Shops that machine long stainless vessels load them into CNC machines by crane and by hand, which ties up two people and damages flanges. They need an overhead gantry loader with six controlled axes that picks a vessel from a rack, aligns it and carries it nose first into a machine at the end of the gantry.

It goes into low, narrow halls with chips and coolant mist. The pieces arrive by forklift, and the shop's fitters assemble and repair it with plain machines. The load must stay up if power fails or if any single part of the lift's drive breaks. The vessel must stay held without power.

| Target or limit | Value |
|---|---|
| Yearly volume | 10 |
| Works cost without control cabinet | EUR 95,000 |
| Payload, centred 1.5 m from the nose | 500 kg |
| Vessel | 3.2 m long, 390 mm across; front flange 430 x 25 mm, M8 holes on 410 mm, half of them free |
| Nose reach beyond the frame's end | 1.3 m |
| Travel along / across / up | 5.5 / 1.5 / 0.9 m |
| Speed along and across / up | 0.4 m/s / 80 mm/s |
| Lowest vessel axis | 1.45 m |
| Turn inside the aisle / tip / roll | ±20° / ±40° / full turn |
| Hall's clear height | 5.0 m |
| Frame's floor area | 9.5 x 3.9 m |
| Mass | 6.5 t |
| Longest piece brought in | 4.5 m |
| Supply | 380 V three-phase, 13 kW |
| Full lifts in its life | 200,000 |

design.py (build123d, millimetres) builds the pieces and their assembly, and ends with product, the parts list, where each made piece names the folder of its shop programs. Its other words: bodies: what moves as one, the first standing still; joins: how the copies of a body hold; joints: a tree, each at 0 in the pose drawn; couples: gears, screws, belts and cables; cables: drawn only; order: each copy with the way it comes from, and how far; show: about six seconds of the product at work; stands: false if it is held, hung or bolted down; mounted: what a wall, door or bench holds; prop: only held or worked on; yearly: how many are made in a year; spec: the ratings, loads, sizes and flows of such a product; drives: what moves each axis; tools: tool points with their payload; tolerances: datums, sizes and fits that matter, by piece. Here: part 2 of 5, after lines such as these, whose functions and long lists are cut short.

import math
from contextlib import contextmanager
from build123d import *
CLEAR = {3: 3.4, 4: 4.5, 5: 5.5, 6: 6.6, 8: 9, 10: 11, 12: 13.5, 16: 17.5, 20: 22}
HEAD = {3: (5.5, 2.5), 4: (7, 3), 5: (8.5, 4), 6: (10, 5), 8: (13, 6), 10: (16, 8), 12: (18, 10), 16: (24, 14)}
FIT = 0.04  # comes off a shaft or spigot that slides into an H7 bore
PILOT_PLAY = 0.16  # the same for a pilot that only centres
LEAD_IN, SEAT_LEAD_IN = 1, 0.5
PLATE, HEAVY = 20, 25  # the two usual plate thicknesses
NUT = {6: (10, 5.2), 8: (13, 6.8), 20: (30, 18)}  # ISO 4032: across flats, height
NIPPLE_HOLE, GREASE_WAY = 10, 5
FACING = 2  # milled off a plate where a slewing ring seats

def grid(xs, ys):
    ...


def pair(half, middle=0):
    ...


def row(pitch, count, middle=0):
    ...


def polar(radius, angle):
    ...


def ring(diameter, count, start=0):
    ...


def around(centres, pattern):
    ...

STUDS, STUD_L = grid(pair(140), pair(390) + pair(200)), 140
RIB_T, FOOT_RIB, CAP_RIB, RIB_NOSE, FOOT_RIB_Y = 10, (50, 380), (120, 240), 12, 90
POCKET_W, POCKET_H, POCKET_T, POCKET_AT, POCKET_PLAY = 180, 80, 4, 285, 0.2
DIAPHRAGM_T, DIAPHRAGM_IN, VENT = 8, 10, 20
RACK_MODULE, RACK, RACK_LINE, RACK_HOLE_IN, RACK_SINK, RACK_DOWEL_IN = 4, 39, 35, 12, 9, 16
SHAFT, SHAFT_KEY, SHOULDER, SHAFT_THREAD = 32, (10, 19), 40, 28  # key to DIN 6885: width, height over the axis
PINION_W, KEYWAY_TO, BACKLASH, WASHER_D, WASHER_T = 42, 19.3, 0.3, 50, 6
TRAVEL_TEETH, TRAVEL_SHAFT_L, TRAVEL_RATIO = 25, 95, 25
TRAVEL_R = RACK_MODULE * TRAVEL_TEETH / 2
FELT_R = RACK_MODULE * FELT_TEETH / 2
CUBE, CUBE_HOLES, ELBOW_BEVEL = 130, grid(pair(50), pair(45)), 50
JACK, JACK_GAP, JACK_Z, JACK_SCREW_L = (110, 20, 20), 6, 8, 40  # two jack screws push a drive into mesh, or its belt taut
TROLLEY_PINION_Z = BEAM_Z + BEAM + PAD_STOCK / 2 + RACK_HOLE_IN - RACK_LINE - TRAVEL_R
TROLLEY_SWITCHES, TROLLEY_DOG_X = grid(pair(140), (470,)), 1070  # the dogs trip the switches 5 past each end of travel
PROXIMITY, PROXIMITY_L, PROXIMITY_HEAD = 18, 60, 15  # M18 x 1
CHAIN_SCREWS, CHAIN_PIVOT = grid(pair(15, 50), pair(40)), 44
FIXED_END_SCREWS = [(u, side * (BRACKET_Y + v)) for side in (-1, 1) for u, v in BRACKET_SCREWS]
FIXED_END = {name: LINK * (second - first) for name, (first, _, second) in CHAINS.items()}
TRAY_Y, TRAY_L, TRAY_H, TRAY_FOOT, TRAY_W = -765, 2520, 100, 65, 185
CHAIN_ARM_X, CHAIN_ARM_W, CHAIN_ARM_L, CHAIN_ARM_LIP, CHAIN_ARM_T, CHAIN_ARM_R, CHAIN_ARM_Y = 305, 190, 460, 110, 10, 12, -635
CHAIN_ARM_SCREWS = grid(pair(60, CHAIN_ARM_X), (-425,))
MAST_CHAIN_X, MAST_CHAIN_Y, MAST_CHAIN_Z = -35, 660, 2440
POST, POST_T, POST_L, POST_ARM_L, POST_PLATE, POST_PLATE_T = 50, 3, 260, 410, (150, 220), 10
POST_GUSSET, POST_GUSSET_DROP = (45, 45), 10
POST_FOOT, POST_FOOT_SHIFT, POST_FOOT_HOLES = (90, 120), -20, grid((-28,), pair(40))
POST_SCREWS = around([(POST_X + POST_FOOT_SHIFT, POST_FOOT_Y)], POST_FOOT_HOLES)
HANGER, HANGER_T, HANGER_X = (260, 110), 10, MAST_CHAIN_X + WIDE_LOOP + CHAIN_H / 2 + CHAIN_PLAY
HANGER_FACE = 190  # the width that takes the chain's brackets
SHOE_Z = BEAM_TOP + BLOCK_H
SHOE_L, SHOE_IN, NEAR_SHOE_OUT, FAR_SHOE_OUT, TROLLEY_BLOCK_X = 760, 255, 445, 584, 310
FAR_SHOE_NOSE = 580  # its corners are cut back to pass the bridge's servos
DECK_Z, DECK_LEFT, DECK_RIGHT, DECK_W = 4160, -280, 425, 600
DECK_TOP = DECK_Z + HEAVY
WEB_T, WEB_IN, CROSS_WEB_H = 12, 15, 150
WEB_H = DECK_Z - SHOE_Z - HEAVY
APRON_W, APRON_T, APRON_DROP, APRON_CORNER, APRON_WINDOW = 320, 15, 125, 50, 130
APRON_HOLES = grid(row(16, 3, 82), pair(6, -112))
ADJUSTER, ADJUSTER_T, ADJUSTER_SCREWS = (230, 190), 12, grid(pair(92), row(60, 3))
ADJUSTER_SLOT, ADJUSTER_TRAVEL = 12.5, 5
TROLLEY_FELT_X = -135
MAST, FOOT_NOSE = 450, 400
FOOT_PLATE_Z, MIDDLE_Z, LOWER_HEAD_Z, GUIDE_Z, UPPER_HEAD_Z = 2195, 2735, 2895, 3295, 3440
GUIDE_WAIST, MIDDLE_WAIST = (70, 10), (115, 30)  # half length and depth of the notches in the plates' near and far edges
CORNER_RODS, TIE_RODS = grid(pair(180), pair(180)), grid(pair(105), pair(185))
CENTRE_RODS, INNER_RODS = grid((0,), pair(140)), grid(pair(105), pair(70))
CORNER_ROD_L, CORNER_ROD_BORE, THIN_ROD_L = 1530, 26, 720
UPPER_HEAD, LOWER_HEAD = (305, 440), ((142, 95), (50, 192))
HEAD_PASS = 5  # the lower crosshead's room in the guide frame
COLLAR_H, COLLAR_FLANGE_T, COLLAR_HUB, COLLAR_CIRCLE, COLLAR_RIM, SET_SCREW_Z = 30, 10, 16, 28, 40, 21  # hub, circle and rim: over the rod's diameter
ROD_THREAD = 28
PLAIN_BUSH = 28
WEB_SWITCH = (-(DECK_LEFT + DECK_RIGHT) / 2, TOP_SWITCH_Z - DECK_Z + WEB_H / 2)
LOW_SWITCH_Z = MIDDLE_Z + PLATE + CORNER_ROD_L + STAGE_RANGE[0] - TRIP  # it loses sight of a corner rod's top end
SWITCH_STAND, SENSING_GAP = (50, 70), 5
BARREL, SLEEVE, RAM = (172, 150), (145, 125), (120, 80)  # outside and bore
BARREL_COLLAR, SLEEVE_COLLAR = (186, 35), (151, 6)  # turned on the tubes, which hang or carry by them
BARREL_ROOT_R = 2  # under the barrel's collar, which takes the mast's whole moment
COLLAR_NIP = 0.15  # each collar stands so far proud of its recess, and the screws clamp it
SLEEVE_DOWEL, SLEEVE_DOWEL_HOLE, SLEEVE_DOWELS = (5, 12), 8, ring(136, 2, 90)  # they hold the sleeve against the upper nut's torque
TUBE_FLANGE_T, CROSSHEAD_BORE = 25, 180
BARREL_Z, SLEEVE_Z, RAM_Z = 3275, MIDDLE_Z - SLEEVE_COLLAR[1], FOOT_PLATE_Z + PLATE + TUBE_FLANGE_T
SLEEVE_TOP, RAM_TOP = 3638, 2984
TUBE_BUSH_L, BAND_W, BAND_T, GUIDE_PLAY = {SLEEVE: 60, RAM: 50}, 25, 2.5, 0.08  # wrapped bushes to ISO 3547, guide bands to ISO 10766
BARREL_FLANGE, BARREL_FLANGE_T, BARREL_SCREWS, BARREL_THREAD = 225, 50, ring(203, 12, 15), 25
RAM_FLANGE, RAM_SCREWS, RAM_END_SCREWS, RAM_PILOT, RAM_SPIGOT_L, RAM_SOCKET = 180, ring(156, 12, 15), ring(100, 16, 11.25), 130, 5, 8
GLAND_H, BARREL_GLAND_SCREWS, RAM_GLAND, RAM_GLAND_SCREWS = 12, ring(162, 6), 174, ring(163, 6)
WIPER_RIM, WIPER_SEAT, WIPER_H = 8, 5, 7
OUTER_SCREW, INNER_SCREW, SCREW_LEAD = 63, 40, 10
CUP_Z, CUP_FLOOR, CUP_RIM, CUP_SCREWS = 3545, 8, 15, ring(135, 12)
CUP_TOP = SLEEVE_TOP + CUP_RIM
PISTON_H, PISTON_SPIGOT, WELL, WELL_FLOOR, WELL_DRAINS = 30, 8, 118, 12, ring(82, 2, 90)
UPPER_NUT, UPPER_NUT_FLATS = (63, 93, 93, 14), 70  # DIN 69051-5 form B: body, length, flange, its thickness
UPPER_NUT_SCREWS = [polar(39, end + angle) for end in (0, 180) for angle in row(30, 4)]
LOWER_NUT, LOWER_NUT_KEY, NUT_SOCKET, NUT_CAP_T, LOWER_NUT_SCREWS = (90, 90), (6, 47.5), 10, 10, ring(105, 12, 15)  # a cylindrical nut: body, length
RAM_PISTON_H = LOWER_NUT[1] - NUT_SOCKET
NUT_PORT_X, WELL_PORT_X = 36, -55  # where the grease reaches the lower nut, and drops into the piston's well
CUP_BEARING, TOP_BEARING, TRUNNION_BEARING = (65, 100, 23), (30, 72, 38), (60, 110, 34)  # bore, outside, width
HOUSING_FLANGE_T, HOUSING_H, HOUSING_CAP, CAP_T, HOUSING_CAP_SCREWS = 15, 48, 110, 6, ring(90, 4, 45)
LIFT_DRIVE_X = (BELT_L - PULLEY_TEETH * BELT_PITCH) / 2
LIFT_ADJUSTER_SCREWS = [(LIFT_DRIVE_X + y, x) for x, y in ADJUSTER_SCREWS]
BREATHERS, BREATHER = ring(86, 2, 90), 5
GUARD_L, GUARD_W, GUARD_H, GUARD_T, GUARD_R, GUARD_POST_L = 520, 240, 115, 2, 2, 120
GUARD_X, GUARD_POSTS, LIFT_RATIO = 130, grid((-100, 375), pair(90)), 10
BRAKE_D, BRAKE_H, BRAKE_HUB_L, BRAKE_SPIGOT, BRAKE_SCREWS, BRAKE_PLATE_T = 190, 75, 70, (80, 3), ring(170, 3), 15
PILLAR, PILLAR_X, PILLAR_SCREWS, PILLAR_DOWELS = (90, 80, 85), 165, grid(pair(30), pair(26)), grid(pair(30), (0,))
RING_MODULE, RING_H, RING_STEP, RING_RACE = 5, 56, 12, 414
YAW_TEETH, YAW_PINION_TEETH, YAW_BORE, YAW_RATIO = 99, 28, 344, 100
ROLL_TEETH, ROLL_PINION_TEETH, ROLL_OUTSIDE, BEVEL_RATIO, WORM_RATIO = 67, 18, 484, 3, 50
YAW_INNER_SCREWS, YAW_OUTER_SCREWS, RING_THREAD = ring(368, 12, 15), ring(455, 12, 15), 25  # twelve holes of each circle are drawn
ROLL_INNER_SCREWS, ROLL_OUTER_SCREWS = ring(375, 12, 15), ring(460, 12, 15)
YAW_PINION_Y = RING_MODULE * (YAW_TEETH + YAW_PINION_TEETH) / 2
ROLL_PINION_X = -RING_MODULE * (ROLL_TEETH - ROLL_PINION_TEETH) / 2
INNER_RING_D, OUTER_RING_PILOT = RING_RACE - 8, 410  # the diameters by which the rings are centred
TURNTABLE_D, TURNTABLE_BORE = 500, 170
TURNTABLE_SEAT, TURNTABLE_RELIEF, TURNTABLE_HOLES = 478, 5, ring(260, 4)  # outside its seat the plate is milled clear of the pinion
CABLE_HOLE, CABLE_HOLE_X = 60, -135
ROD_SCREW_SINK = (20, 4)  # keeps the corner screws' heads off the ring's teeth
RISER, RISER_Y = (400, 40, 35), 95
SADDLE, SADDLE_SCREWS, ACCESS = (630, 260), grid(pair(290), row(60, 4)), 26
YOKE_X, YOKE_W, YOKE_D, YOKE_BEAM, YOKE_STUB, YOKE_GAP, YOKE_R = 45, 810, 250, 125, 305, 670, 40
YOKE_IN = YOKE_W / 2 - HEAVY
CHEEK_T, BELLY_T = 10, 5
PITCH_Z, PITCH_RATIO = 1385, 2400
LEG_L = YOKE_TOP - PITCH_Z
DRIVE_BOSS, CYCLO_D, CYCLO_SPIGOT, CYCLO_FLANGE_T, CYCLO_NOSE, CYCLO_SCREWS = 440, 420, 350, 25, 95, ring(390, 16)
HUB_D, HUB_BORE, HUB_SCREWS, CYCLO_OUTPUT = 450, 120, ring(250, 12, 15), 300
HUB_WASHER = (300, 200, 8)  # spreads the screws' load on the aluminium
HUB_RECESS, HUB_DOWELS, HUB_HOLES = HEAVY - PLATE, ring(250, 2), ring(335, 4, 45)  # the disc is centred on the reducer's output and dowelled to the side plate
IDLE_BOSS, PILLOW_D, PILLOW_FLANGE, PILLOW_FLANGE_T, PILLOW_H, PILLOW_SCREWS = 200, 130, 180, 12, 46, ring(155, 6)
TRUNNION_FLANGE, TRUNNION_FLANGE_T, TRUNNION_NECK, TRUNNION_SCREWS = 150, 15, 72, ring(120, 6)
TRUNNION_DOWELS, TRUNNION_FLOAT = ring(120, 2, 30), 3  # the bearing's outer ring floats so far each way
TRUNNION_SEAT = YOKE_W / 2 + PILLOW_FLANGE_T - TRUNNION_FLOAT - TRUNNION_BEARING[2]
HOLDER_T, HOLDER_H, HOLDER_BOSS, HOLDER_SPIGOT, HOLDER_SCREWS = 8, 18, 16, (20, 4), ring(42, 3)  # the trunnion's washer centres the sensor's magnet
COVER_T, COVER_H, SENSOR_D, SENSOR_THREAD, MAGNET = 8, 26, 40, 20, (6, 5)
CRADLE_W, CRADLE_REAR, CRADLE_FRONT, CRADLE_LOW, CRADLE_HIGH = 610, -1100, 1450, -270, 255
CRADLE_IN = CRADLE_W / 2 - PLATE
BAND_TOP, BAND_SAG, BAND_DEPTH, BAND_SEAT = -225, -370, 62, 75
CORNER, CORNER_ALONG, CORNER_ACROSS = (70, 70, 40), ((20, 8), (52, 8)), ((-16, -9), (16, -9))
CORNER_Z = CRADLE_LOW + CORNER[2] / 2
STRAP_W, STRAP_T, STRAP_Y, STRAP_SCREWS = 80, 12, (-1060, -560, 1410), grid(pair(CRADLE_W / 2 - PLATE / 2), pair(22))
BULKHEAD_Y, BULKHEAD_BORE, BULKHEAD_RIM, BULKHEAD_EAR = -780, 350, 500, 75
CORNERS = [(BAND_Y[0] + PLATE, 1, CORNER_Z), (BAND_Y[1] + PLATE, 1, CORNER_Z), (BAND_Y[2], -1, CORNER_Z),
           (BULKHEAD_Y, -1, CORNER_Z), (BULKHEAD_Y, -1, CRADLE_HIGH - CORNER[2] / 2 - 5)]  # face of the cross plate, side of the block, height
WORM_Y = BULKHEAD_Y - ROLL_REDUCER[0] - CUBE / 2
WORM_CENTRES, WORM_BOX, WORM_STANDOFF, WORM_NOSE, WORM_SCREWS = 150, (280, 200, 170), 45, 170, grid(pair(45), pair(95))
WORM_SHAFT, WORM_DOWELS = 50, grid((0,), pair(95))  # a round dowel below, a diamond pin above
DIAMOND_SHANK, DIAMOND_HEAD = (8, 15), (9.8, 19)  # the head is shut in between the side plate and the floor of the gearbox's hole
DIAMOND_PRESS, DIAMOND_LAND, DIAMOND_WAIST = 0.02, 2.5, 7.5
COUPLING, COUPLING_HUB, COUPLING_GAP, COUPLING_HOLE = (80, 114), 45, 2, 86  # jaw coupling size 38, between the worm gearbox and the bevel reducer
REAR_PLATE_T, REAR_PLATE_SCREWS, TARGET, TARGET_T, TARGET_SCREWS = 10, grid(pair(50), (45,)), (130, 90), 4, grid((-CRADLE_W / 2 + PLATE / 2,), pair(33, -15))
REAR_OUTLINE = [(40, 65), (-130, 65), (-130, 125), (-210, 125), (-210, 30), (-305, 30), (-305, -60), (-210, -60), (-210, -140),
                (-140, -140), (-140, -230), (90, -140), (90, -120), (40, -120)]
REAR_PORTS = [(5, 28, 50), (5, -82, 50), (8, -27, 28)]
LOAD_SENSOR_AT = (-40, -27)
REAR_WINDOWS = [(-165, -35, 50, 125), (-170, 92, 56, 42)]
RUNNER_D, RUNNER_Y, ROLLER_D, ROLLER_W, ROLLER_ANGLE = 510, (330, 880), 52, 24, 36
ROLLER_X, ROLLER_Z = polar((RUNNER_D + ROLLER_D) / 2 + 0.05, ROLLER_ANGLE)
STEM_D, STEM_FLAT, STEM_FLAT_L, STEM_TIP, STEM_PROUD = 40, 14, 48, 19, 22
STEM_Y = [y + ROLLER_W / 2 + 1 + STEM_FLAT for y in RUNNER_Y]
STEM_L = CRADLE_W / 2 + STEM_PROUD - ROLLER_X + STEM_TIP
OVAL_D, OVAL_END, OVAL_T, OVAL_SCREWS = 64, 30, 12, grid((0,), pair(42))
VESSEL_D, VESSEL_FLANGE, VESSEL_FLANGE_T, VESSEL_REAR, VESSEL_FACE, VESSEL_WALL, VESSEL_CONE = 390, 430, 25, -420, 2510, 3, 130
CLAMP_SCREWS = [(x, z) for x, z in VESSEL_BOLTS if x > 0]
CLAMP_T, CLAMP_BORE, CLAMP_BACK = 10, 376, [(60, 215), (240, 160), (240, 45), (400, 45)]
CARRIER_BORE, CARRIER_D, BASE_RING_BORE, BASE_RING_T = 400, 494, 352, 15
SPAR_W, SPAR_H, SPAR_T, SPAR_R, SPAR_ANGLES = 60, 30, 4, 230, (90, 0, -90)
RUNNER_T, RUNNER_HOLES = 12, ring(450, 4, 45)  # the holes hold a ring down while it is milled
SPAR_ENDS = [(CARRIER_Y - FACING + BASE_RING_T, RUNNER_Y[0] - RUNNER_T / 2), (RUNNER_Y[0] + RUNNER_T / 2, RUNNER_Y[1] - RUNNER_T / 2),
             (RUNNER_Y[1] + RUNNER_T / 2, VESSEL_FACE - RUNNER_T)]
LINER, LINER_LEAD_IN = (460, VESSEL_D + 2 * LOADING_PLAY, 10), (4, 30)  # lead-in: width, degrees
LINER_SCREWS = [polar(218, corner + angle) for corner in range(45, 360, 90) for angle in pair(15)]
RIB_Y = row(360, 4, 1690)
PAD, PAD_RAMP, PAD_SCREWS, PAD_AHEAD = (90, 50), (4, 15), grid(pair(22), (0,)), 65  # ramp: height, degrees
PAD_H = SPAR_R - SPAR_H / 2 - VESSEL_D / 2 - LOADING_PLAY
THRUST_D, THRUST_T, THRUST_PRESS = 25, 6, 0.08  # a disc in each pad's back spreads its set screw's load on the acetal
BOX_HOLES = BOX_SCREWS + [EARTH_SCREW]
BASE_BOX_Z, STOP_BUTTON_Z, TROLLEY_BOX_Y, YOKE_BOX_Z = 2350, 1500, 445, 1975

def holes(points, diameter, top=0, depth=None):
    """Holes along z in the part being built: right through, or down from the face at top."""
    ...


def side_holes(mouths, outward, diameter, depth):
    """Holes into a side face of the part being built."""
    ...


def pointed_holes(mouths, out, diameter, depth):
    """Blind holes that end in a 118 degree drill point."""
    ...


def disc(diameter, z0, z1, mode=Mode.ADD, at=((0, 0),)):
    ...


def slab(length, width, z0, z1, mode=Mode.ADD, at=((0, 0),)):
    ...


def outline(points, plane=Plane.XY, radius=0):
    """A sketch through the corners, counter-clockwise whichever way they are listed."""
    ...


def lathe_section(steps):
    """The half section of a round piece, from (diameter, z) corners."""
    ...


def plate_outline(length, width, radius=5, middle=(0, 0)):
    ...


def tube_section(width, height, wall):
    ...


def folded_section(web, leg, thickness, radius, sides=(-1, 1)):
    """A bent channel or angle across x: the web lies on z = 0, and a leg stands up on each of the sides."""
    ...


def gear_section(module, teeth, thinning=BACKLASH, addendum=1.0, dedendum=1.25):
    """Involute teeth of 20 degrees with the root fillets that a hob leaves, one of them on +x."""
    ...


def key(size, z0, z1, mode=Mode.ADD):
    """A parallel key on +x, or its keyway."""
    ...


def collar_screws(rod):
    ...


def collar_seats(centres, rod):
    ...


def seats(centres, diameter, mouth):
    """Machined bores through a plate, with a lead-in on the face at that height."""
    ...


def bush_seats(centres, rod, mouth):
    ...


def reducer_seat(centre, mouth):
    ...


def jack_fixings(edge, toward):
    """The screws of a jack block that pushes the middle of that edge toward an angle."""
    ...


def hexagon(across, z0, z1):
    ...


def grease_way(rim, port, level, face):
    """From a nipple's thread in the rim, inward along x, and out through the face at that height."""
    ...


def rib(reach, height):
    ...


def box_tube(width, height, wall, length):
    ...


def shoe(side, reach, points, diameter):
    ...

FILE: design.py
def make_far_shoe():
    with BuildPart() as plate:
        add(shoe(1, FAR_SHOE_OUT, [(v, TROLLEY_BOX_Y - u) for u, v in BOX_HOLES], 6))
        for side in (-1, 1):
            corner = [(side * SHOE_L / 2, NEAR_SHOE_OUT), (side * SHOE_L / 2, FAR_SHOE_OUT), (side * FAR_SHOE_NOSE / 2, FAR_SHOE_OUT)]
            extrude(outline(corner[::side]), HEAVY, mode=Mode.SUBTRACT)
        holes(TROLLEY_SWITCHES, PROXIMITY)
    return plate.part


def web(length, height):
    with BuildPart() as plate:
        slab(length, height, 0, WEB_T)
    return plate.part


def make_side_web():
    with BuildPart() as plate:
        add(web(DECK_RIGHT - DECK_LEFT - WEB_IN, WEB_H))
        holes([WEB_SWITCH], PROXIMITY)
    return plate.part


def make_cross_web():
    return web(DECK_W - 2 * (WEB_IN + WEB_T), CROSS_WEB_H)


def make_deck():
    with BuildPart() as deck:
        extrude(plate_outline(DECK_RIGHT - DECK_LEFT, DECK_W, 10, ((DECK_LEFT + DECK_RIGHT) / 2, 0)), HEAVY)
        seats([(0, 0)], BARREL[1], HEAVY)
        holes(BARREL_SCREWS, CLEAR[10])
        bush_seats(CORNER_RODS, 40, HEAVY)
        collar_seats(TIE_RODS, 25)
        extrude(plate_outline(APRON_WINDOW, APRON_WINDOW, 10, (LIFT_DRIVE_X, 0)), HEAVY, mode=Mode.SUBTRACT)
        holes(LIFT_ADJUSTER_SCREWS + around([(PILLAR_X, 0)], PILLAR_SCREWS), 10)
        holes(GUARD_POSTS + around([(PILLAR_X, 0)], PILLAR_DOWELS) + jack_fixings((LIFT_DRIVE_X - ADJUSTER[1] / 2, 0), 0), 8)
    return deck.part


def make_switch_stand():
    width, height = SWITCH_STAND
    with BuildPart() as stand:
        slab(width, height, 0, RIB_T, at=[(0, DECK_TOP + height / 2 - LOW_SWITCH_Z)])
        holes([(0, 0)], PROXIMITY)
    return stand.part


def make_apron():
    """The origin lies on the pinion's axis."""
    half, top, low = APRON_W / 2, SHOE_Z + HEAVY + WEB_IN - TROLLEY_PINION_Z, -APRON_DROP
    with BuildPart() as apron:
        extrude(outline([(-half, top), (-half, low + APRON_CORNER), (APRON_CORNER - half, low), (half - APRON_CORNER, low), (half, low + APRON_CORNER), (half, top)]), APRON_T)
        extrude(plate_outline(APRON_WINDOW, APRON_WINDOW, 10), APRON_T, mode=Mode.SUBTRACT)
        holes(ADJUSTER_SCREWS + [(-TROLLEY_FELT_X, TRAVEL_R - FELT_R)], 10)
        holes(jack_fixings((0, -ADJUSTER[1] / 2), 90), 8)
        holes(APRON_HOLES, 5)
    return apron.part


def make_adjusting_plate():
    with BuildPart() as plate:
        extrude(plate_outline(*ADJUSTER, 15), ADJUSTER_T)
        reducer_seat((0, 0), ADJUSTER_T)
        with BuildSketch():  # the slots set the trolley's backlash and the lift belt's tension
            with Locations(*ADJUSTER_SCREWS):
                SlotCenterToCenter(2 * ADJUSTER_TRAVEL, ADJUSTER_SLOT, rotation=90)
        extrude(amount=ADJUSTER_T, mode=Mode.SUBTRACT)
        holes(ring(ADJUSTER[1] - 34, 4), CLEAR[6])  # hold it down on the mill
    return plate.part


def make_chain_arm():
    """Lies lip down under the near shoe."""
    with BuildPart() as arm:
        extrude(folded_section(CHAIN_ARM_L, CHAIN_ARM_LIP, CHAIN_ARM_T, CHAIN_ARM_R, sides=(1,)), CHAIN_ARM_W / 2, both=True)
        holes([(x - CHAIN_ARM_X, CHAIN_ARM_Y - y) for x, y in CHAIN_ARM_SCREWS], 8)
        holes([(u, CHAIN_ARM_Y - TRAY_Y + v) for u, v in CHAIN_SCREWS], 8)
    return arm.part


def make_chain_hanger():
    length, height = HANGER
    with BuildPart() as plate:
        extrude(outline([(0, 0), (length, 0), (length, height), (length - HANGER_FACE, height), (0, RIB_NOSE)]), HANGER_T)
        holes([(length - HANGER_FACE / 2 + v, MAST_CHAIN_Z + FIXED_END["Mast"] - SHOE_Z - HEAVY + u) for u, v in FIXED_END_SCREWS], 6)
    return plate.part


# ======== Mast

def crosshead_outline(grown=0):
    (x0, y0), (x1, y1) = LOWER_HEAD
    quarter = [(x0 + grown, y0 + grown / 2), (x1 + grown / 2, y1 + grown)]
    half = quarter + [(-x, y) for x, y in quarter[::-1]]
    return outline(half + [(-x, -y) for x, y in half], radius=30)


def waisted_outline(half, depth):
    edge = MAST / 2
    side = [(edge, edge), (half, edge), (half - depth, edge - depth), (depth - half, edge - depth), (-half, edge), (-edge, edge)]
    return outline(side + [(-x, -y) for x, y in side], radius=10)


def make_guide_frame():
    with BuildPart() as plate:
        extrude(waisted_outline(*GUIDE_WAIST), PLATE)
        extrude(crosshead_outline(HEAD_PASS), PLATE, mode=Mode.SUBTRACT)
        bush_seats(CORNER_RODS, 40, 0)
        collar_seats(TIE_RODS, 25)
    return plate.part


def make_upper_crosshead():
    with BuildPart() as plate:
        extrude(plate_outline(*UPPER_HEAD, 10), PLATE)
        holes([(0, 0)], CROSSHEAD_BORE)
        bush_seats(TIE_RODS, 25, 0)
        collar_seats(CENTRE_RODS, 40)
    return plate.part


def make_lower_crosshead():
    with BuildPart() as plate:
        extrude(crosshead_outline(), PLATE)
        holes([(0, 0)], CROSSHEAD_BORE)
        bush_seats(CENTRE_RODS, 40, PLATE)
        collar_seats(INNER_RODS, 30)
    return plate.part


def make_middle_plate():
    with BuildPart() as plate:
        extrude(waisted_outline(*MIDDLE_WAIST), PLATE)
        seats([(0, 0)], SLEEVE[0], 0)
        holes(RAM_GLAND_SCREWS, 5)
        bush_seats(INNER_RODS, 30, 0)
        collar_seats(CORNER_RODS, 40)
        seats(CORNER_RODS, PLAIN_BUSH, 0)
        collar_seats(CENTRE_RODS, 40)
    return plate.part


def make_mast_foot():
    with BuildPart() as plate:
        extrude(plate_outline(MAST, MAST / 2 + FOOT_NOSE, 10, (0, (FOOT_NOSE - MAST / 2) / 2)), PLATE)
        holes(RAM_SCREWS, CLEAR[10])
        seats([(0, 0)], RAM_PILOT, PLATE)
        add(round_tube(INNER_RING_D + PILOT_PLAY, YAW_BORE - 4, FACING), mode=Mode.SUBTRACT)  # the yaw ring's seat
        disc(ROD_SCREW_SINK[0], 0, ROD_SCREW_SINK[1], Mode.SUBTRACT, at=CORNER_RODS)
        holes([(CABLE_HOLE_X, 0)], CABLE_HOLE)
        holes(YAW_INNER_SCREWS, CLEAR[12])
        holes(POST_SCREWS, 8)
        collar_seats(CORNER_RODS, 25)
        collar_seats(INNER_RODS, 30)
        reducer_seat((0, YAW_PINION_Y), PLATE)
    return plate.part


def guide_rod(diameter, length, ends=(0, 1)):
    with BuildPart() as rod:
        disc(diameter, 0, length)
        chamfer(rod.edges().filter_by(GeomType.CIRCLE), LEAD_IN)
        for end in ends:
            side_holes([(0, 0, end * length)], (0, 0, 2 * end - 1), 10, ROD_THREAD)
    return rod.part


def make_tie_rod():
    return guide_rod(25, DECK_Z - GUIDE_Z - PLATE)


def make_centre_rod():
    return guide_rod(40, UPPER_HEAD_Z - MIDDLE_Z - PLATE)


def make_inner_rod():
    return guide_rod(30, LOWER_HEAD_Z - FOOT_PLATE_Z - PLATE)


def make_thin_rod():
    return guide_rod(25, THIN_ROD_L, ends=(0,))


def round_tube(outside, bore, length):
    with BuildPart() as tube:
        disc(outside, 0, length)
        holes([(0, 0)], bore)
    return tube.part


def make_corner_rod():
    return round_tube(40, CORNER_ROD_BORE, CORNER_ROD_L)


def rod_collar(rod, set_screw=False):
    bore, hub, rim = rod + FIT, rod + COLLAR_HUB, rod + COLLAR_RIM  # ground shafting keeps its size, so the bore is F7
    with BuildPart() as collar:
        revolve(lathe_section([(bore, 0), (rim, 0), (rim, COLLAR_FLANGE_T - LEAD_IN), (rim - 2 * LEAD_IN, COLLAR_FLANGE_T), (hub, COLLAR_FLANGE_T), (hub, COLLAR_H - LEAD_IN),
                               (hub - 2 * LEAD_IN, COLLAR_H), (bore + 2 * LEAD_IN, COLLAR_H), (bore, COLLAR_H - LEAD_IN)]), Axis.Z)
        holes(collar_screws(rod), CLEAR[6])
        if set_screw:
            side_holes([(hub / 2, 0, SET_SCREW_Z)], (1, 0, 0), 8, hub / 2)
    return collar.part


def make_collar_25():
    return rod_collar(25)


def make_collar_30():
    return rod_collar(30)


def make_collar_40():
    return rod_collar(40, set_screw=True)


def collared_profile(outside, bore, collar, length):
    """A cylinder tube that stands on its collar."""
    rim, height = collar
    return [(bore + 2 * LEAD_IN, 0), (rim, 0), (rim, height), (outside, height), (outside, length - SEAT_LEAD_IN), (outside - 2 * SEAT_LEAD_IN, length),
            (bore + 2 * LEAD_IN, length), (bore, length - LEAD_IN), (bore, LEAD_IN)]


def barrel_profile():
    return collared_profile(*BARREL, BARREL_COLLAR, DECK_Z - BARREL_Z)


def sleeve_profile():
    return collared_profile(SLEEVE[0] - FIT, SLEEVE[1], SLEEVE_COLLAR, SLEEVE_TOP - SLEEVE_Z)


def ram_profile():
    outside, bore, socket, length = RAM[0] - FIT, RAM[1], LOWER_NUT[0], RAM_TOP - RAM_Z
    return [(bore, 0), (outside - 2 * LEAD_IN, 0), (outside, LEAD_IN), (outside, length), (socket + 2 * SEAT_LEAD_IN, length), (socket, length - SEAT_LEAD_IN),
            (socket, length - NUT_SOCKET), (bore, length - NUT_SOCKET)]


def make_barrel():
    with BuildPart() as tube:
        revolve(lathe_section(barrel_profile()), Axis.Z)
        shoulder = tube.faces().filter_by(Plane.XY).sort_by(Axis.Z)[1]
        fillet(shoulder.inner_wires()[0].edges(), BARREL_ROOT_R)
        holes(BARREL_GLAND_SCREWS, 4, DECK_Z - BARREL_Z, 12)
    return tube.part


def make_sleeve():
    with BuildPart() as tube:
        revolve(lathe_section(sleeve_profile()), Axis.Z)
        holes(CUP_SCREWS, 6, SLEEVE_TOP - SLEEVE_Z, 20)
        pointed_holes([(x, y, 0) for x, y in SLEEVE_DOWELS], (0, 0, -1), SLEEVE_DOWEL[0], SLEEVE_DOWEL_HOLE)
    return tube.part


def make_ram():
    with BuildPart() as tube:
        revolve(lathe_section(ram_profile()), Axis.Z)
        holes(LOWER_NUT_SCREWS, 8, RAM_TOP - RAM_Z, ROD_THREAD)
        holes(RAM_END_SCREWS, 10, ROD_THREAD, ROD_THREAD)
    return tube.part


def flat_ring(outside, bore, thickness, screws=(), hole=0):
    with BuildPart() as flange:
        disc(outside, 0, thickness)
        holes([(0, 0)], bore)
        if screws:
            holes(screws, hole)
    return flange.part


def make_barrel_flange():
    """Draws the barrel's collar against the deck; the chamfer in its bore clears the collar's root."""
    bore, recess, floor, top = BARREL[0] + 1, BARREL_COLLAR[0] + PILOT_PLAY, BARREL_FLANGE_T - BARREL_COLLAR[1], BARREL_FLANGE_T - COLLAR_NIP
    with BuildPart() as flange:
        revolve(lathe_section([(bore, 0), (BARREL_FLANGE, 0), (BARREL_FLANGE, top), (recess + 2 * LEAD_IN, top), (recess, top - LEAD_IN),
                               (recess, floor), (bore + 2 * BARREL_ROOT_R, floor), (bore, floor - BARREL_ROOT_R)]), Axis.Z)
        holes(BARREL_SCREWS, 10, top, BARREL_THREAD)
    return flange.part


def make_ram_flange():
    """Its spigot lies in the mast foot and the ram in its socket; the cylinder breathes through its middle."""
    spigot, top = RAM_PILOT - PILOT_PLAY, TUBE_FLANGE_T + RAM_SOCKET
    with BuildPart() as flange:
        revolve(lathe_section([(2 * VENT, -RAM_SPIGOT_L), (spigot - 2 * LEAD_IN, -RAM_SPIGOT_L), (spigot, LEAD_IN - RAM_SPIGOT_L), (spigot, 0), (RAM_FLANGE, 0), (RAM_FLANGE, TUBE_FLANGE_T),
                               (RAM_PILOT, TUBE_FLANGE_T), (RAM_PILOT, top), (RAM[0] + 2 * LEAD_IN, top), (RAM[0], top - LEAD_IN), (RAM[0], TUBE_FLANGE_T), (2 * VENT, TUBE_FLANGE_T)]), Axis.Z)
        holes(RAM_SCREWS, 10)
        holes(RAM_END_SCREWS, CLEAR[10])
        grease_way(RAM_FLANGE / 2, NUT_PORT_X, TUBE_FLANGE_T / 2, TUBE_FLANGE_T)
    return flange.part


def gland_face(tube, outside):
    """The wiper's seat and the outer face of a gland, which lies on z = 0."""
    seat = tube[0] + WIPER_RIM
    return [(tube[0] + 1, WIPER_SEAT), (seat, WIPER_SEAT), (seat, 0), (outside - 2 * SEAT_LEAD_IN, 0), (outside, SEAT_LEAD_IN)]


def make_barrel_gland():
    """Keeps the bush in the barrel's mouth."""
    with BuildPart() as gland:
        revolve(lathe_section(gland_face(SLEEVE, BARREL[0]) + [(BARREL[0], GLAND_H), (SLEEVE[0] + 1, GLAND_H)]), Axis.Z)
        holes(BARREL_GLAND_SCREWS, CLEAR[4])
    return gland.part


def make_ram_gland():
    """Keeps the bush in the sleeve's mouth, and draws the sleeve's collar against the middle plate."""
    recess, top = SLEEVE_COLLAR[0] + PILOT_PLAY, GLAND_H + SLEEVE_COLLAR[1] - COLLAR_NIP
    with BuildPart() as gland:
        revolve(lathe_section(gland_face(RAM, RAM_GLAND) + [(RAM_GLAND, top), (recess + 2 * SEAT_LEAD_IN, top), (recess, top - SEAT_LEAD_IN), (recess, GLAND_H), (RAM[0] + 1, GLAND_H)]), Axis.Z)
        holes(RAM_GLAND_SCREWS, CLEAR[5])
        holes(SLEEVE_DOWELS, SLEEVE_DOWEL[0])  # the sleeve is drilled and reamed through them
    return gland.part


def make_bearing_cup():
    """Its rim closes the groove of the piston's band."""
    seat, plug, rim, top, step = CUP_BEARING[1], SLEEVE[1] - FIT, BARREL[1] - 1, CUP_TOP - CUP_Z, SLEEVE_TOP - CUP_Z
    with BuildPart() as cup:
        revolve(lathe_section([(seat - 12, 0), (plug - 2 * LEAD_IN, 0), (plug, LEAD_IN), (plug, step), (rim, step), (rim, top), (seat + 2 * LEAD_IN, top),
                               (seat, top - LEAD_IN), (seat, CUP_FLOOR), (seat - 12, CUP_FLOOR)]), Axis.Z)
        holes(CUP_SCREWS, CLEAR[6], top, CUP_RIM)
    return cup.part


def make_cup_spacer():
    return round_tube(CUP_BEARING[1] - 1, CUP_BEARING[1] - 11, CUP_TOP - PISTON_SPIGOT - CUP_Z - CUP_FLOOR - CUP_BEARING[2])


def make_piston():
    """Its well catches the fluid grease for the upper nut, and drains to the cup's bearing and the drive keys."""
    bore, spigot, groove, lip = UPPER_NUT[0], CUP_BEARING[1] - FIT, BARREL[1] - 2 * BAND_T, BARREL[1] - 1
    with BuildPart() as piston:
        revolve(lathe_section([(bore, -PISTON_SPIGOT), (spigot - 2 * LEAD_IN, -PISTON_SPIGOT), (spigot, LEAD_IN - PISTON_SPIGOT), (spigot, 0), (groove, 0), (groove, BAND_W), (lip, BAND_W),
                               (lip, PISTON_H - LEAD_IN), (lip - 2 * LEAD_IN, PISTON_H), (WELL, PISTON_H), (WELL, WELL_FLOOR),
                               (bore + 2 * SEAT_LEAD_IN, WELL_FLOOR), (bore, WELL_FLOOR - SEAT_LEAD_IN)]), Axis.Z)
        holes(CUP_SCREWS, CLEAR[6])
        holes(UPPER_NUT_SCREWS, 8)
        holes(WELL_DRAINS, GREASE_WAY)
    return piston.part

def make_ram_piston():
    """Houses the lower nut, which centres it on the ram."""
    bore, body, groove = LOWER_NUT[0], SLEEVE[1] - 1, SLEEVE[1] - 2 * BAND_T
    with BuildPart() as piston:
        revolve(lathe_section([(bore, SEAT_LEAD_IN), (bore + 2 * SEAT_LEAD_IN, 0), (body, 0), (body, RAM_PISTON_H - BAND_W), (groove, RAM_PISTON_H - BAND_W),
                               (groove, RAM_PISTON_H), (bore, RAM_PISTON_H)]), Axis.Z)
        key(LOWER_NUT_KEY, 0, RAM_PISTON_H, Mode.SUBTRACT)
        holes(LOWER_NUT_SCREWS, CLEAR[8])
    return piston.part


def make_nut_cap():
    """Hangs the ram on the lower nut, and closes the groove of the piston's band."""
    return flat_ring(SLEEVE[1] - 1, OUTER_SCREW + 3, NUT_CAP_T, LOWER_NUT_SCREWS, CLEAR[8])


def bearing_housing(flange, flange_t, spigot, height, bearing, end_play=0):
    """The half section of a flanged housing, open at its top; z = 0 is the underside of the flange."""
    _, seat, width = bearing
    low, floor = flange_t - height, flange_t - width - end_play
    return lathe_section([(seat - 12, low), (spigot - PILOT_PLAY - 2 * LEAD_IN, low), (spigot - PILOT_PLAY, low + LEAD_IN), (spigot - PILOT_PLAY, 0), (flange, 0), (flange, flange_t),
                          (seat + 2 * LEAD_IN, flange_t), (seat, flange_t - LEAD_IN), (seat, floor), (seat - 12, floor)])


def make_screw_housing():
    with BuildPart() as housing:
        revolve(bearing_housing(BARREL_FLANGE, HOUSING_FLANGE_T, BARREL[1], HOUSING_H, TOP_BEARING), Axis.Z)  # its spigot passes through the deck and centres the barrel
        holes(BARREL_SCREWS, CLEAR[10])
        holes(HOUSING_CAP_SCREWS, 6, HOUSING_FLANGE_T, 16)
        holes(BREATHERS, BREATHER)
        grease_way(-BARREL_FLANGE / 2, WELL_PORT_X, HOUSING_FLANGE_T / 2, HOUSING_FLANGE_T - HOUSING_H)
    return housing.part


def make_housing_cap():
    return flat_ring(HOUSING_CAP, TOP_BEARING[1] - 12, CAP_T, HOUSING_CAP_SCREWS + BREATHERS, CLEAR[6])


def make_belt_guard():
    with BuildPart() as guard:
        extrude(folded_section(GUARD_W, GUARD_H, GUARD_T, GUARD_R), GUARD_L / 2, both=True)
        holes(around([(-GUARD_X, 0)], GUARD_POSTS), CLEAR[8])
        holes([(-GUARD_X, 0)], BRAKE_D + 6)
    return guard.part


def make_brake_pillar():
    with BuildPart() as pillar:
        slab(*PILLAR[:2], 0, PILLAR[2])
        holes(PILLAR_SCREWS, CLEAR[10])
        for z, out in ((0, -1), (PILLAR[2], 1)):
            pointed_holes([(x, y, z) for x, y in PILLAR_DOWELS], (0, 0, out), 8, 16)
    return pillar.part


def make_brake_plate():
    end, half = PILLAR_X + PILLAR[0] / 2, PILLAR[1] / 2
    x, y = polar(BRAKE_D / 2, 70)
    with BuildPart() as plate:
        with BuildSketch():
            with BuildLine():
                ThreePointArc((x, y), (-BRAKE_D / 2, 0), (x, -y))
                Polyline((x, -y), (end, -half), (end, half), (x, y))
            make_face()
        extrude(amount=BRAKE_PLATE_T, dir=(0, 0, 1))
        seats([(0, 0)], BRAKE_SPIGOT[0], BRAKE_PLATE_T)
        holes(BRAKE_SCREWS, CLEAR[8])
        holes(around([(PILLAR_X, 0)], PILLAR_SCREWS), CLEAR[10])
        holes(around([(PILLAR_X, 0)], PILLAR_DOWELS), 8)
    return plate.part


def make_post_arm():
    return box_tube(POST, POST, POST_T, POST_ARM_L)


def make_post():
    return box_tube(POST, POST, POST_T, POST_L)


def make_post_foot():
    with BuildPart() as foot:
        extrude(plate_outline(*POST_FOOT), DIAPHRAGM_T)
        holes(POST_FOOT_HOLES, CLEAR[8])
    return foot.part


def make_post_plate():
    """The origin lies beside the chain's last pin."""
    width, height = POST_PLATE
    with BuildPart() as plate:
        extrude(plate_outline(width, height, middle=(0, 20)), POST_PLATE_T)
        holes([(v, u) for u, v in CHAIN_SCREWS], 8)
        holes(grid(row(20, 7), (height / 2 + 5,)), 11)  # for cable ties
    return plate.part


def make_post_gusset():
    return rib(*POST_GUSSET)


def make_post_cap():
    with BuildPart() as cap:
        extrude(plate_outline(POST, POST, 2 * POST_T), POST_T)
    return cap.part


# ======== Pinions

def pinion(module, teeth):
    with BuildPart() as gear:
        extrude(gear_section(module, teeth), PINION_W)
        holes([(0, 0)], SHAFT)
        key(SHAFT_KEY, 0, PINION_W, Mode.SUBTRACT)
    return gear.part


def make_travel_pinion():
    return pinion(RACK_MODULE, TRAVEL_TEETH)


def make_yaw_pinion():
    return pinion(RING_MODULE, YAW_PINION_TEETH)


def make_roll_pinion():
    return pinion(RING_MODULE, ROLL_PINION_TEETH)


def make_end_washer():
    return flat_ring(WASHER_D, CLEAR[10], WASHER_T)


# ======== Turntable and yoke

def make_turntable():
    with BuildPart() as table:
        disc(TURNTABLE_D, 0, HEAVY - FACING - TURNTABLE_RELIEF)
        disc(TURNTABLE_SEAT, 0, HEAVY - FACING)
        disc(OUTER_RING_PILOT - PILOT_PLAY, 0, HEAVY)
        holes([(0, 0)], TURNTABLE_BORE)
        holes(YAW_OUTER_SCREWS, CLEAR[12])
        holes(TURNTABLE_HOLES, CLEAR[6])  # hold it down on the mill
    return table.part


def make_riser():
    with BuildPart() as bar:
        slab(*RISER[:2], 0, RISER[2])
    return bar.part


def make_saddle():
    with BuildPart() as plate:
        extrude(plate_outline(*SADDLE), HEAVY)
        holes(SADDLE_SCREWS, CLEAR[16])
        holes([(x, y) for x, y in YAW_OUTER_SCREWS if abs(y) < SADDLE[1] / 2], ACCESS)  # the driver's way to the ring's screws
    return plate.part


def make_yoke_top():
    with BuildPart() as plate:
        slab(2 * YOKE_IN, YOKE_D - 2 * CHEEK_T, 0, HEAVY)
        holes([(x - YOKE_X, y) for x, y in SADDLE_SCREWS], 16)
    return plate.part


def make_yoke_cheek():
    """The origin lies in the middle of the top edge."""
    with BuildPart() as cheek:
        slab(2 * YOKE_IN, YOKE_STUB, 0, CHEEK_T, at=[(0, -YOKE_STUB / 2)])
        extrude(plate_outline(YOKE_GAP, YOKE_STUB, YOKE_R, (0, -YOKE_BEAM - YOKE_STUB / 2)), CHEEK_T, mode=Mode.SUBTRACT)
    return cheek.part


def make_yoke_belly():
    with BuildPart() as belly:
        extrude(folded_section(YOKE_GAP + 2 * BELLY_T, YOKE_STUB - YOKE_BEAM + BELLY_T, BELLY_T, YOKE_R), YOKE_D / 2 - CHEEK_T, both=True)
    return belly.part


def make_drive_leg():
    with BuildPart() as leg:
        slab(YOKE_D, LEG_L, 0, HEAVY, at=[(0, LEG_L / 2)])
        disc(DRIVE_BOSS, 0, HEAVY)
        fillet([e for e in leg.edges().filter_by(Axis.Z) if 1 < e.center().Y < LEG_L / 2], 3 * YOKE_R)
        seats([(0, 0)], CYCLO_SPIGOT, HEAVY)
        holes(CYCLO_SCREWS, 12)
        holes(ring(CYCLO_D - 30, 4, 56), CLEAR[6])  # hold it down on the mill
        holes(around([(0, YOKE_BOX_Z - PITCH_Z)], BOX_HOLES), 6)
    return leg.part


def make_idle_leg():
    knee = LEG_L - YOKE_STUB
    with BuildPart() as leg:
        extrude(outline([(IDLE_BOSS / 2, 0), (YOKE_D / 2, knee), (YOKE_D / 2, LEG_L), (-YOKE_D / 2, LEG_L), (-YOKE_D / 2, knee), (-IDLE_BOSS / 2, 0)]), HEAVY)
        disc(IDLE_BOSS, 0, HEAVY)
        seats([(0, 0)], PILLOW_D, HEAVY)
        holes(PILLOW_SCREWS, 10)
    return leg.part


def make_hub_disc():
    with BuildPart() as hub:
        add(flat_ring(HUB_D, HUB_BORE, HEAVY, HUB_SCREWS, CLEAR[16]))
        holes([(0, 0)], CYCLO_OUTPUT + PILOT_PLAY, HEAVY, HUB_RECESS)
        chamfer(hub.edges().filter_by(GeomType.CIRCLE).group_by(Axis.Z)[-1].sort_by(SortBy.RADIUS)[0], LEAD_IN)
        holes(HUB_DOWELS, 10)
        holes(HUB_HOLES, CLEAR[6])  # hold it down on the mill
    return hub.part


def make_hub_washer():
    return flat_ring(*HUB_WASHER, HUB_SCREWS, CLEAR[16])


def trunnion_profile():
    journal, neck = TRUNNION_BEARING[0], TRUNNION_NECK
    shoulder, end = TRUNNION_SEAT - CRADLE_IN, TRUNNION_SEAT + TRUNNION_BEARING[2] - CRADLE_IN - 0.5
    return [(0, -TRUNNION_FLANGE_T), (TRUNNION_FLANGE, -TRUNNION_FLANGE_T), (TRUNNION_FLANGE, 0), (neck, 0), (neck, shoulder - LEAD_IN), (neck - 2 * LEAD_IN, shoulder),
            (journal, shoulder), (journal, end - LEAD_IN), (journal - 2 * LEAD_IN, end), (0, end)]


def make_trunnion():
    """Goes through the side plate from inside; z = 0 is the face of its flange."""
    profile = trunnion_profile()
    end = profile[-1][1]
    with BuildPart() as pin:
        revolve(lathe_section(profile), Axis.Z)
        holes(TRUNNION_SCREWS, CLEAR[12])
        holes(TRUNNION_DOWELS, 10)
        pointed_holes([(0, 0, end)], (0, 0, 1), HOLDER_SPIGOT[0], 2 * HOLDER_SPIGOT[1])
        holes(HOLDER_SCREWS, 6, end, 16)
    return pin.part


def holder_profile():
    spigot, depth = HOLDER_SPIGOT[0] - FIT, HOLDER_SPIGOT[1]
    return [(0, -depth), (spigot - 2 * SEAT_LEAD_IN, -depth), (spigot, SEAT_LEAD_IN - depth), (spigot, 0), (TRUNNION_NECK, 0), (TRUNNION_NECK, HOLDER_T),
            (HOLDER_BOSS, HOLDER_T), (HOLDER_BOSS, HOLDER_H), (0, HOLDER_H)]


def make_trunnion_washer():
    """Clamps the bearing's inner ring, and holds the magnet on the axis and clear of all steel."""
    with BuildPart() as washer:
        revolve(lathe_section(holder_profile()), Axis.Z)
        holes(HOLDER_SCREWS, CLEAR[6])
        pointed_holes([(0, 0, HOLDER_H)], (0, 0, 1), MAGNET[0] + 0.1, MAGNET[1])
    return washer.part


def make_trunnion_housing():
    with BuildPart() as housing:
        revolve(bearing_housing(PILLOW_FLANGE, PILLOW_FLANGE_T, PILLOW_D, PILLOW_H, TRUNNION_BEARING, 2 * TRUNNION_FLOAT), Axis.Z)
        holes(PILLOW_SCREWS, CLEAR[10])
    return housing.part


def make_trunnion_cap():
    room = TRUNNION_BEARING[1] - 12
    with BuildPart() as cap:
        revolve(lathe_section([(room, 0), (PILLOW_FLANGE, 0), (PILLOW_FLANGE, COVER_T), (PILLOW_D - 10, COVER_T), (PILLOW_D - 10, COVER_H - 2), (PILLOW_D - 14, COVER_H),
                               (0, COVER_H), (0, COVER_H - COVER_T), (room, COVER_H - COVER_T)]), Axis.Z)
        holes(PILLOW_SCREWS, CLEAR[10])
        holes([(0, 0)], SENSOR_THREAD)
    return cap.part


# ======== Cradle

def side_plate():
    """What both side plates have; x runs along the cradle and y up."""
    stems = grid(STEM_Y, pair(ROLLER_Z))
    with BuildPart() as plate:
        extrude(outline([(CRADLE_REAR, CRADLE_LOW), (CRADLE_FRONT, CRADLE_LOW), (CRADLE_FRONT, CRADLE_HIGH), (CRADLE_REAR, CRADLE_HIGH)]), PLATE)
        holes(stems, STEM_D + 2.5)
        holes(around(stems, OVAL_SCREWS), 10)
        holes(around([(y + side * CORNER[1] / 2, z) for y, side, z in CORNERS], CORNER_ACROSS), 10)
        side_holes([(y + v, CRADLE_HIGH, PLATE / 2) for y in STRAP_Y for u, v in STRAP_SCREWS if u > 0], (0, 1, 0), 8, 25)
    return plate.part


def make_drive_side_plate():
    below, above = around([(WORM_Y, 0)], WORM_DOWELS)
    with BuildPart() as plate:
        add(side_plate())
        holes(HUB_SCREWS, CLEAR[16])
        holes(HUB_DOWELS + [below], 10)
        holes([above], DIAMOND_SHANK[0])
        holes([(WORM_Y, 0)], COUPLING_HOLE)
        holes(around([(WORM_Y, 0)], WORM_SCREWS), CLEAR[12])
        side_holes([(CRADLE_REAR, z, PLATE / 2) for _, z in TARGET_SCREWS], (-1, 0, 0), 8, 20)
    return plate.part


def make_idle_side_plate():
    with BuildPart() as plate:
        add(side_plate())
        holes([(0, 0)], TRUNNION_NECK + 1.5)
        holes(TRUNNION_DOWELS, 10)
        holes(TRUNNION_SCREWS, 12)
    return plate.part


def make_band():
    half, seat = CRADLE_W / 2, CRADLE_IN - BAND_SEAT
    with BuildPart() as band:
        with BuildSketch():
            with BuildLine():
                for side in (-1, 1):
                    Polyline([(side * x, y) for x, y in [(seat, CRADLE_LOW + 15), (seat, BAND_TOP), (CRADLE_IN, BAND_TOP), (CRADLE_IN, CRADLE_LOW), (half, CRADLE_LOW), (half, CRADLE_LOW - 12)]])
                ThreePointArc((-half, CRADLE_LOW - 12), (0, BAND_SAG), (half, CRADLE_LOW - 12))
                ThreePointArc((-seat, CRADLE_LOW + 15), (0, BAND_SAG + BAND_DEPTH), (seat, CRADLE_LOW + 15))
            make_face()
        extrude(amount=PLATE, dir=(0, 0, 1))
        holes([(side * (CRADLE_IN - u), CORNER_Z + v) for side in (-1, 1) for u, v in CORNER_ALONG], CLEAR[10])
    return band.part


def make_corner_block():
    """x runs from the side plate inward."""
    reach, length, height = CORNER
    with BuildPart() as block:
        slab(reach, length, -height / 2, height / 2, at=[(reach / 2, 0)])
        side_holes([(reach, y, z) for y, z in CORNER_ACROSS], (1, 0, 0), CLEAR[10], reach)
        for end in (-1, 1):
            side_holes([(x, end * length / 2, z) for x, z in CORNER_ALONG], (0, end, 0), 10, ROD_THREAD)
    return block.part


def make_strap():
    with BuildPart() as strap:
        extrude(plate_outline(CRADLE_W, STRAP_W), STRAP_T)
        holes(STRAP_SCREWS, CLEAR[8])
    return strap.part


def make_bulkhead():
    levels = [z for y, _, z in CORNERS if y == BULKHEAD_Y]
    with BuildPart() as plate:
        disc(BULKHEAD_RIM, 0, PLATE)
        for side in (-1, 1):
            for z in levels:
                edge, way = z + math.copysign(CORNER[2] / 2, z), math.copysign(1, z)
                ear = [(CRADLE_IN, edge), (CRADLE_IN - BULKHEAD_EAR, edge), (0, way * BULKHEAD_EAR), (BULKHEAD_EAR, 0), (CRADLE_IN, edge - way * CORNER[2])]
                extrude(outline([(side * x, y) for x, y in ear]), PLATE)
        holes([(0, 0)], BULKHEAD_BORE)
        extrude(plate_outline(CUBE + 10, CUBE + 10, 15, (ROLL_PINION_X, 0)), PLATE)  # the tongue that carries the roll reducer
        reducer_seat((ROLL_PINION_X, 0), PLATE)
        holes(ROLL_OUTER_SCREWS, CLEAR[12])
        holes(ring(BULKHEAD_RIM - 90, 4, 45), CLEAR[6])  # hold it down on the mill
        holes([(side * (CRADLE_IN - u), z + v) for side in (-1, 1) for z in levels for u, v in CORNER_ALONG], CLEAR[10])
    return plate.part


def make_rear_plate():
    with BuildPart() as plate:
        extrude(outline(REAR_OUTLINE, radius=6), REAR_PLATE_T)
        for x, y, diameter in REAR_PORTS:
            holes([(x, y)], diameter)
        holes([LOAD_SENSOR_AT], 30)
        for x, y, width, height in REAR_WINDOWS:
            extrude(plate_outline(width, height, middle=(x, y)), REAR_PLATE_T, mode=Mode.SUBTRACT)
        holes(around([(ROLL_PINION_X, 0)], REAR_PLATE_SCREWS) + TARGET_SCREWS, CLEAR[8])
    return plate.part


def make_target_plate():
    with BuildPart() as plate:
        extrude(plate_outline(*TARGET, middle=(5 - CRADLE_IN, -15)), TARGET_T)
        holes(TARGET_SCREWS, CLEAR[8])
    return plate.part


def make_oval_flange():
    with BuildPart() as flange:
        reach = OVAL_SCREWS[1][1]
        lean = math.degrees(math.asin((OVAL_D - OVAL_END) / 2 / reach))
        (x0, y0), (x1, y1) = polar(OVAL_D / 2, lean), polar(OVAL_END / 2, lean)
        with BuildSketch():
            with BuildLine():
                for s in (-1, 1):
                    ThreePointArc((s * x0, -y0), (s * OVAL_D / 2, 0), (s * x0, y0))
                    ThreePointArc((-x1, s * (reach + y1)), (0, s * (reach + OVAL_END / 2)), (x1, s * (reach + y1)))
                    Line((s * x0, y0), (s * x1, reach + y1))
                    Line((s * x0, -y0), (s * x1, -reach - y1))
            make_face()
        extrude(amount=OVAL_T, dir=(0, 0, 1))
        holes([(0, 0)], STEM_D + POCKET_PLAY)
        holes(OVAL_SCREWS, CLEAR[10] + 1.5)  # the play sets the roller against its ring
    return flange.part


def make_roller_stem():
    """z = 0 is the inner end; the cam roller seats on one flat and its nut on the other."""
    with BuildPart() as stem:
        disc(STEM_D, 0, STEM_L)
        slab(STEM_D, STEM_D, 0, STEM_FLAT_L, Mode.SUBTRACT, at=grid(pair(STEM_FLAT + STEM_D / 2), (0,)))
        side_holes([(STEM_FLAT, 0, STEM_TIP)], (1, 0, 0), 20, STEM_D)
    return stem.part


# ======== Carrier

def make_base_ring():
    with BuildPart() as base:
        add(flat_ring(CARRIER_D, BASE_RING_BORE, BASE_RING_T, ROLL_INNER_SCREWS, CLEAR[12]))
        holes([(0, 0)], INNER_RING_D + PILOT_PLAY, FACING, FACING)  # the roll ring's seat
        holes(RUNNER_HOLES, CLEAR[6])
    return base.part


def make_running_ring():
    with BuildPart() as runner:
        add(flat_ring(RUNNER_D, CARRIER_BORE, RUNNER_T, RUNNER_HOLES, CLEAR[6]))
        holes(LINER_SCREWS, 5)
    return runner.part


def make_ring_liner():
    """Carries the vessel when the carrier's open side is rolled downward; its flats pass between the spars."""
    (_, bore, thickness), (width, angle) = LINER, LINER_LEAD_IN
    flats, depth = 2 * SPAR_R - SPAR_H - 2, width / math.tan(math.radians(angle))
    with BuildPart() as liner:
        add(flat_ring(*LINER, LINER_SCREWS, CLEAR[5]))
        slab(flats, flats, 0, thickness, Mode.INTERSECT)
        with Locations((0, 0, thickness - depth / 2)):
            Cone(bore / 2, bore / 2 + width, depth, mode=Mode.SUBTRACT)
    return liner.part


def spar(number):
    start, end = SPAR_ENDS[number]
    with BuildPart() as tube:
        extrude(tube_section(SPAR_H, SPAR_W, SPAR_T), end - start)
        side_holes([(-SPAR_H / 2, 0, SPAR_W)], (-1, 0, 0), CLEAR[4], SPAR_T)  # vent
    return tube.part


def make_rear_spar():
    return spar(0)


def make_middle_spar():
    return spar(1)


def make_front_spar():
    """A set screw pushes each pad on to the vessel, and two screws beside it draw it back and lock it."""
    pads = [y + PAD_AHEAD - SPAR_ENDS[2][0] for y in RIB_Y]
    with BuildPart() as tube:
        add(spar(2))
        side_holes([(SPAR_H / 2, 0, z) for z in pads], (1, 0, 0), 10, SPAR_H)
        side_holes([(SPAR_H / 2, 0, z + u) for z in pads for u, _ in PAD_SCREWS], (1, 0, 0), CLEAR[6], SPAR_H)
    return tube.part


def make_carrier_rib():
    with BuildPart() as quarter:
        add(flat_ring(2 * SPAR_R + SPAR_H, CARRIER_BORE + 6, RIB_T))
        slab(CARRIER_D, CARRIER_D, 0, RIB_T, Mode.INTERSECT, at=[((CARRIER_D + SPAR_W) / 2, (CARRIER_D + SPAR_W) / 2)])
    return quarter.part


def make_end_rib():
    with BuildPart() as half:
        add(flat_ring(CARRIER_D + 10, LINER[1], RUNNER_T, CLAMP_SCREWS, 8))
        slab(CARRIER_D, 2 * CARRIER_D, 0, RUNNER_T, Mode.SUBTRACT, at=[(-(CARRIER_D + SPAR_W) / 2 - 6, 0)])
    return half.part


def make_clamp():
    with BuildPart() as clamp:
        disc(VESSEL_FLANGE + 20, 0, CLAMP_T)
        extrude(outline(CLAMP_BACK + [(x, -y) for x, y in CLAMP_BACK[::-1]]), CLAMP_T)
        holes([(0, 0)], CLAMP_BORE)
        slab(CARRIER_D, 2 * CARRIER_D, 0, CLAMP_T, Mode.SUBTRACT, at=[(-CARRIER_D / 2, 0)])
        holes(CLAMP_SCREWS, CLEAR[8])
    return clamp.part


def pad_section():
    """Along the vessel, with a ramp at each end."""
    half, (rise, angle) = PAD[0] / 2, PAD_RAMP
    end = [(half, 0), (half, PAD_H - rise), (half - rise / math.tan(math.radians(angle)), PAD_H)]
    return end + [(-x, z) for x, z in end[::-1]]


def make_pad():
    with BuildPart() as pad:
        extrude(outline(pad_section(), Plane.XZ), PAD[1] / 2, both=True)
        holes(PAD_SCREWS, 6)
        holes([(0, 0)], THRUST_D, THRUST_T, THRUST_T)
    return pad.part


def thrust_profile():
    rim = THRUST_D + THRUST_PRESS
    return [(0, 0), (rim, 0), (rim, THRUST_T - SEAT_LEAD_IN), (rim - 2 * SEAT_LEAD_IN, THRUST_T), (0, THRUST_T)]


def make_thrust_disc():
    with BuildPart() as insert:
        revolve(lathe_section(thrust_profile()), Axis.Z)
    return insert.part


# ======== Bought: fasteners, guides and racks

def make_screw(size, length):
    head, across = HEAD[size]
    with BuildPart() as screw:
        revolve(lathe_section([(0, -length), (size - 1.2, -length), (size, 0.6 - length), (size, 0), (head, 0), (head, 0.9 * size), (head - 0.18 * size, size), (0, size)]), Axis.Z)
        with BuildSketch(Plane.XY.offset(size)):
            RegularPolygon(across / 2, 6, major_radius=False)
        extrude(amount=-0.55 * size, mode=Mode.SUBTRACT)
    return screw.part


def make_set_screw(size, length):
    with BuildPart() as screw:
        disc(size, -length, 0)
        chamfer(screw.edges().sort_by(Axis.Z)[0], 0.6)
        with BuildSketch():
            RegularPolygon(size / 4, 6, major_radius=False)
        extrude(amount=-size / 3, mode=Mode.SUBTRACT)
    return screw.part


def make_stud():
    with BuildPart() as stud:
        disc(20, -STUD_L, 0)
    return stud.part


def make_nut(size, height=None):
    with BuildPart() as nut:
        hexagon(NUT[size][0], 0, height or NUT[size][1])
        holes([(0, 0)], size)
    return nut.part


def make_jack_screw():
    with BuildPart() as screw:
        disc(8, -JACK_SCREW_L, 0)
        chamfer(screw.edges().sort_by(Axis.Z)[0], 0.6)
        hexagon(NUT[8][0], 0, 5.3)
    return screw.part


def make_dowel(diameter, length):
    with BuildPart() as pin:
        disc(diameter, 0, length)
        chamfer(pin.edges().filter_by(GeomType.CIRCLE), diameter / 10)
    return pin.part


def make_diamond_pin():
    """z = 0 is its shoulder. The head bears on two lands along x, and is relieved along y."""
    diameter, length = DIAMOND_HEAD
    reach, land, waist = diameter / 2, DIAMOND_LAND / 2, DIAMOND_WAIST / 2
    corner = math.sqrt(reach ** 2 - land ** 2)
    with BuildPart() as pin:
        disc(DIAMOND_SHANK[0] + DIAMOND_PRESS, -DIAMOND_SHANK[1], 0)
        disc(diameter, 0, length)
        rims = pin.edges().filter_by(GeomType.CIRCLE).sort_by(Axis.Z)
        chamfer([rims[0], rims[-1]], LEAD_IN)
        for side in (-1, 1):
            relief = [(-corner, land), (0, waist), (corner, land), (diameter, diameter), (-diameter, diameter)]
            extrude(outline([(x, side * y) for x, y in relief]), length, mode=Mode.SUBTRACT)
    return pin.part
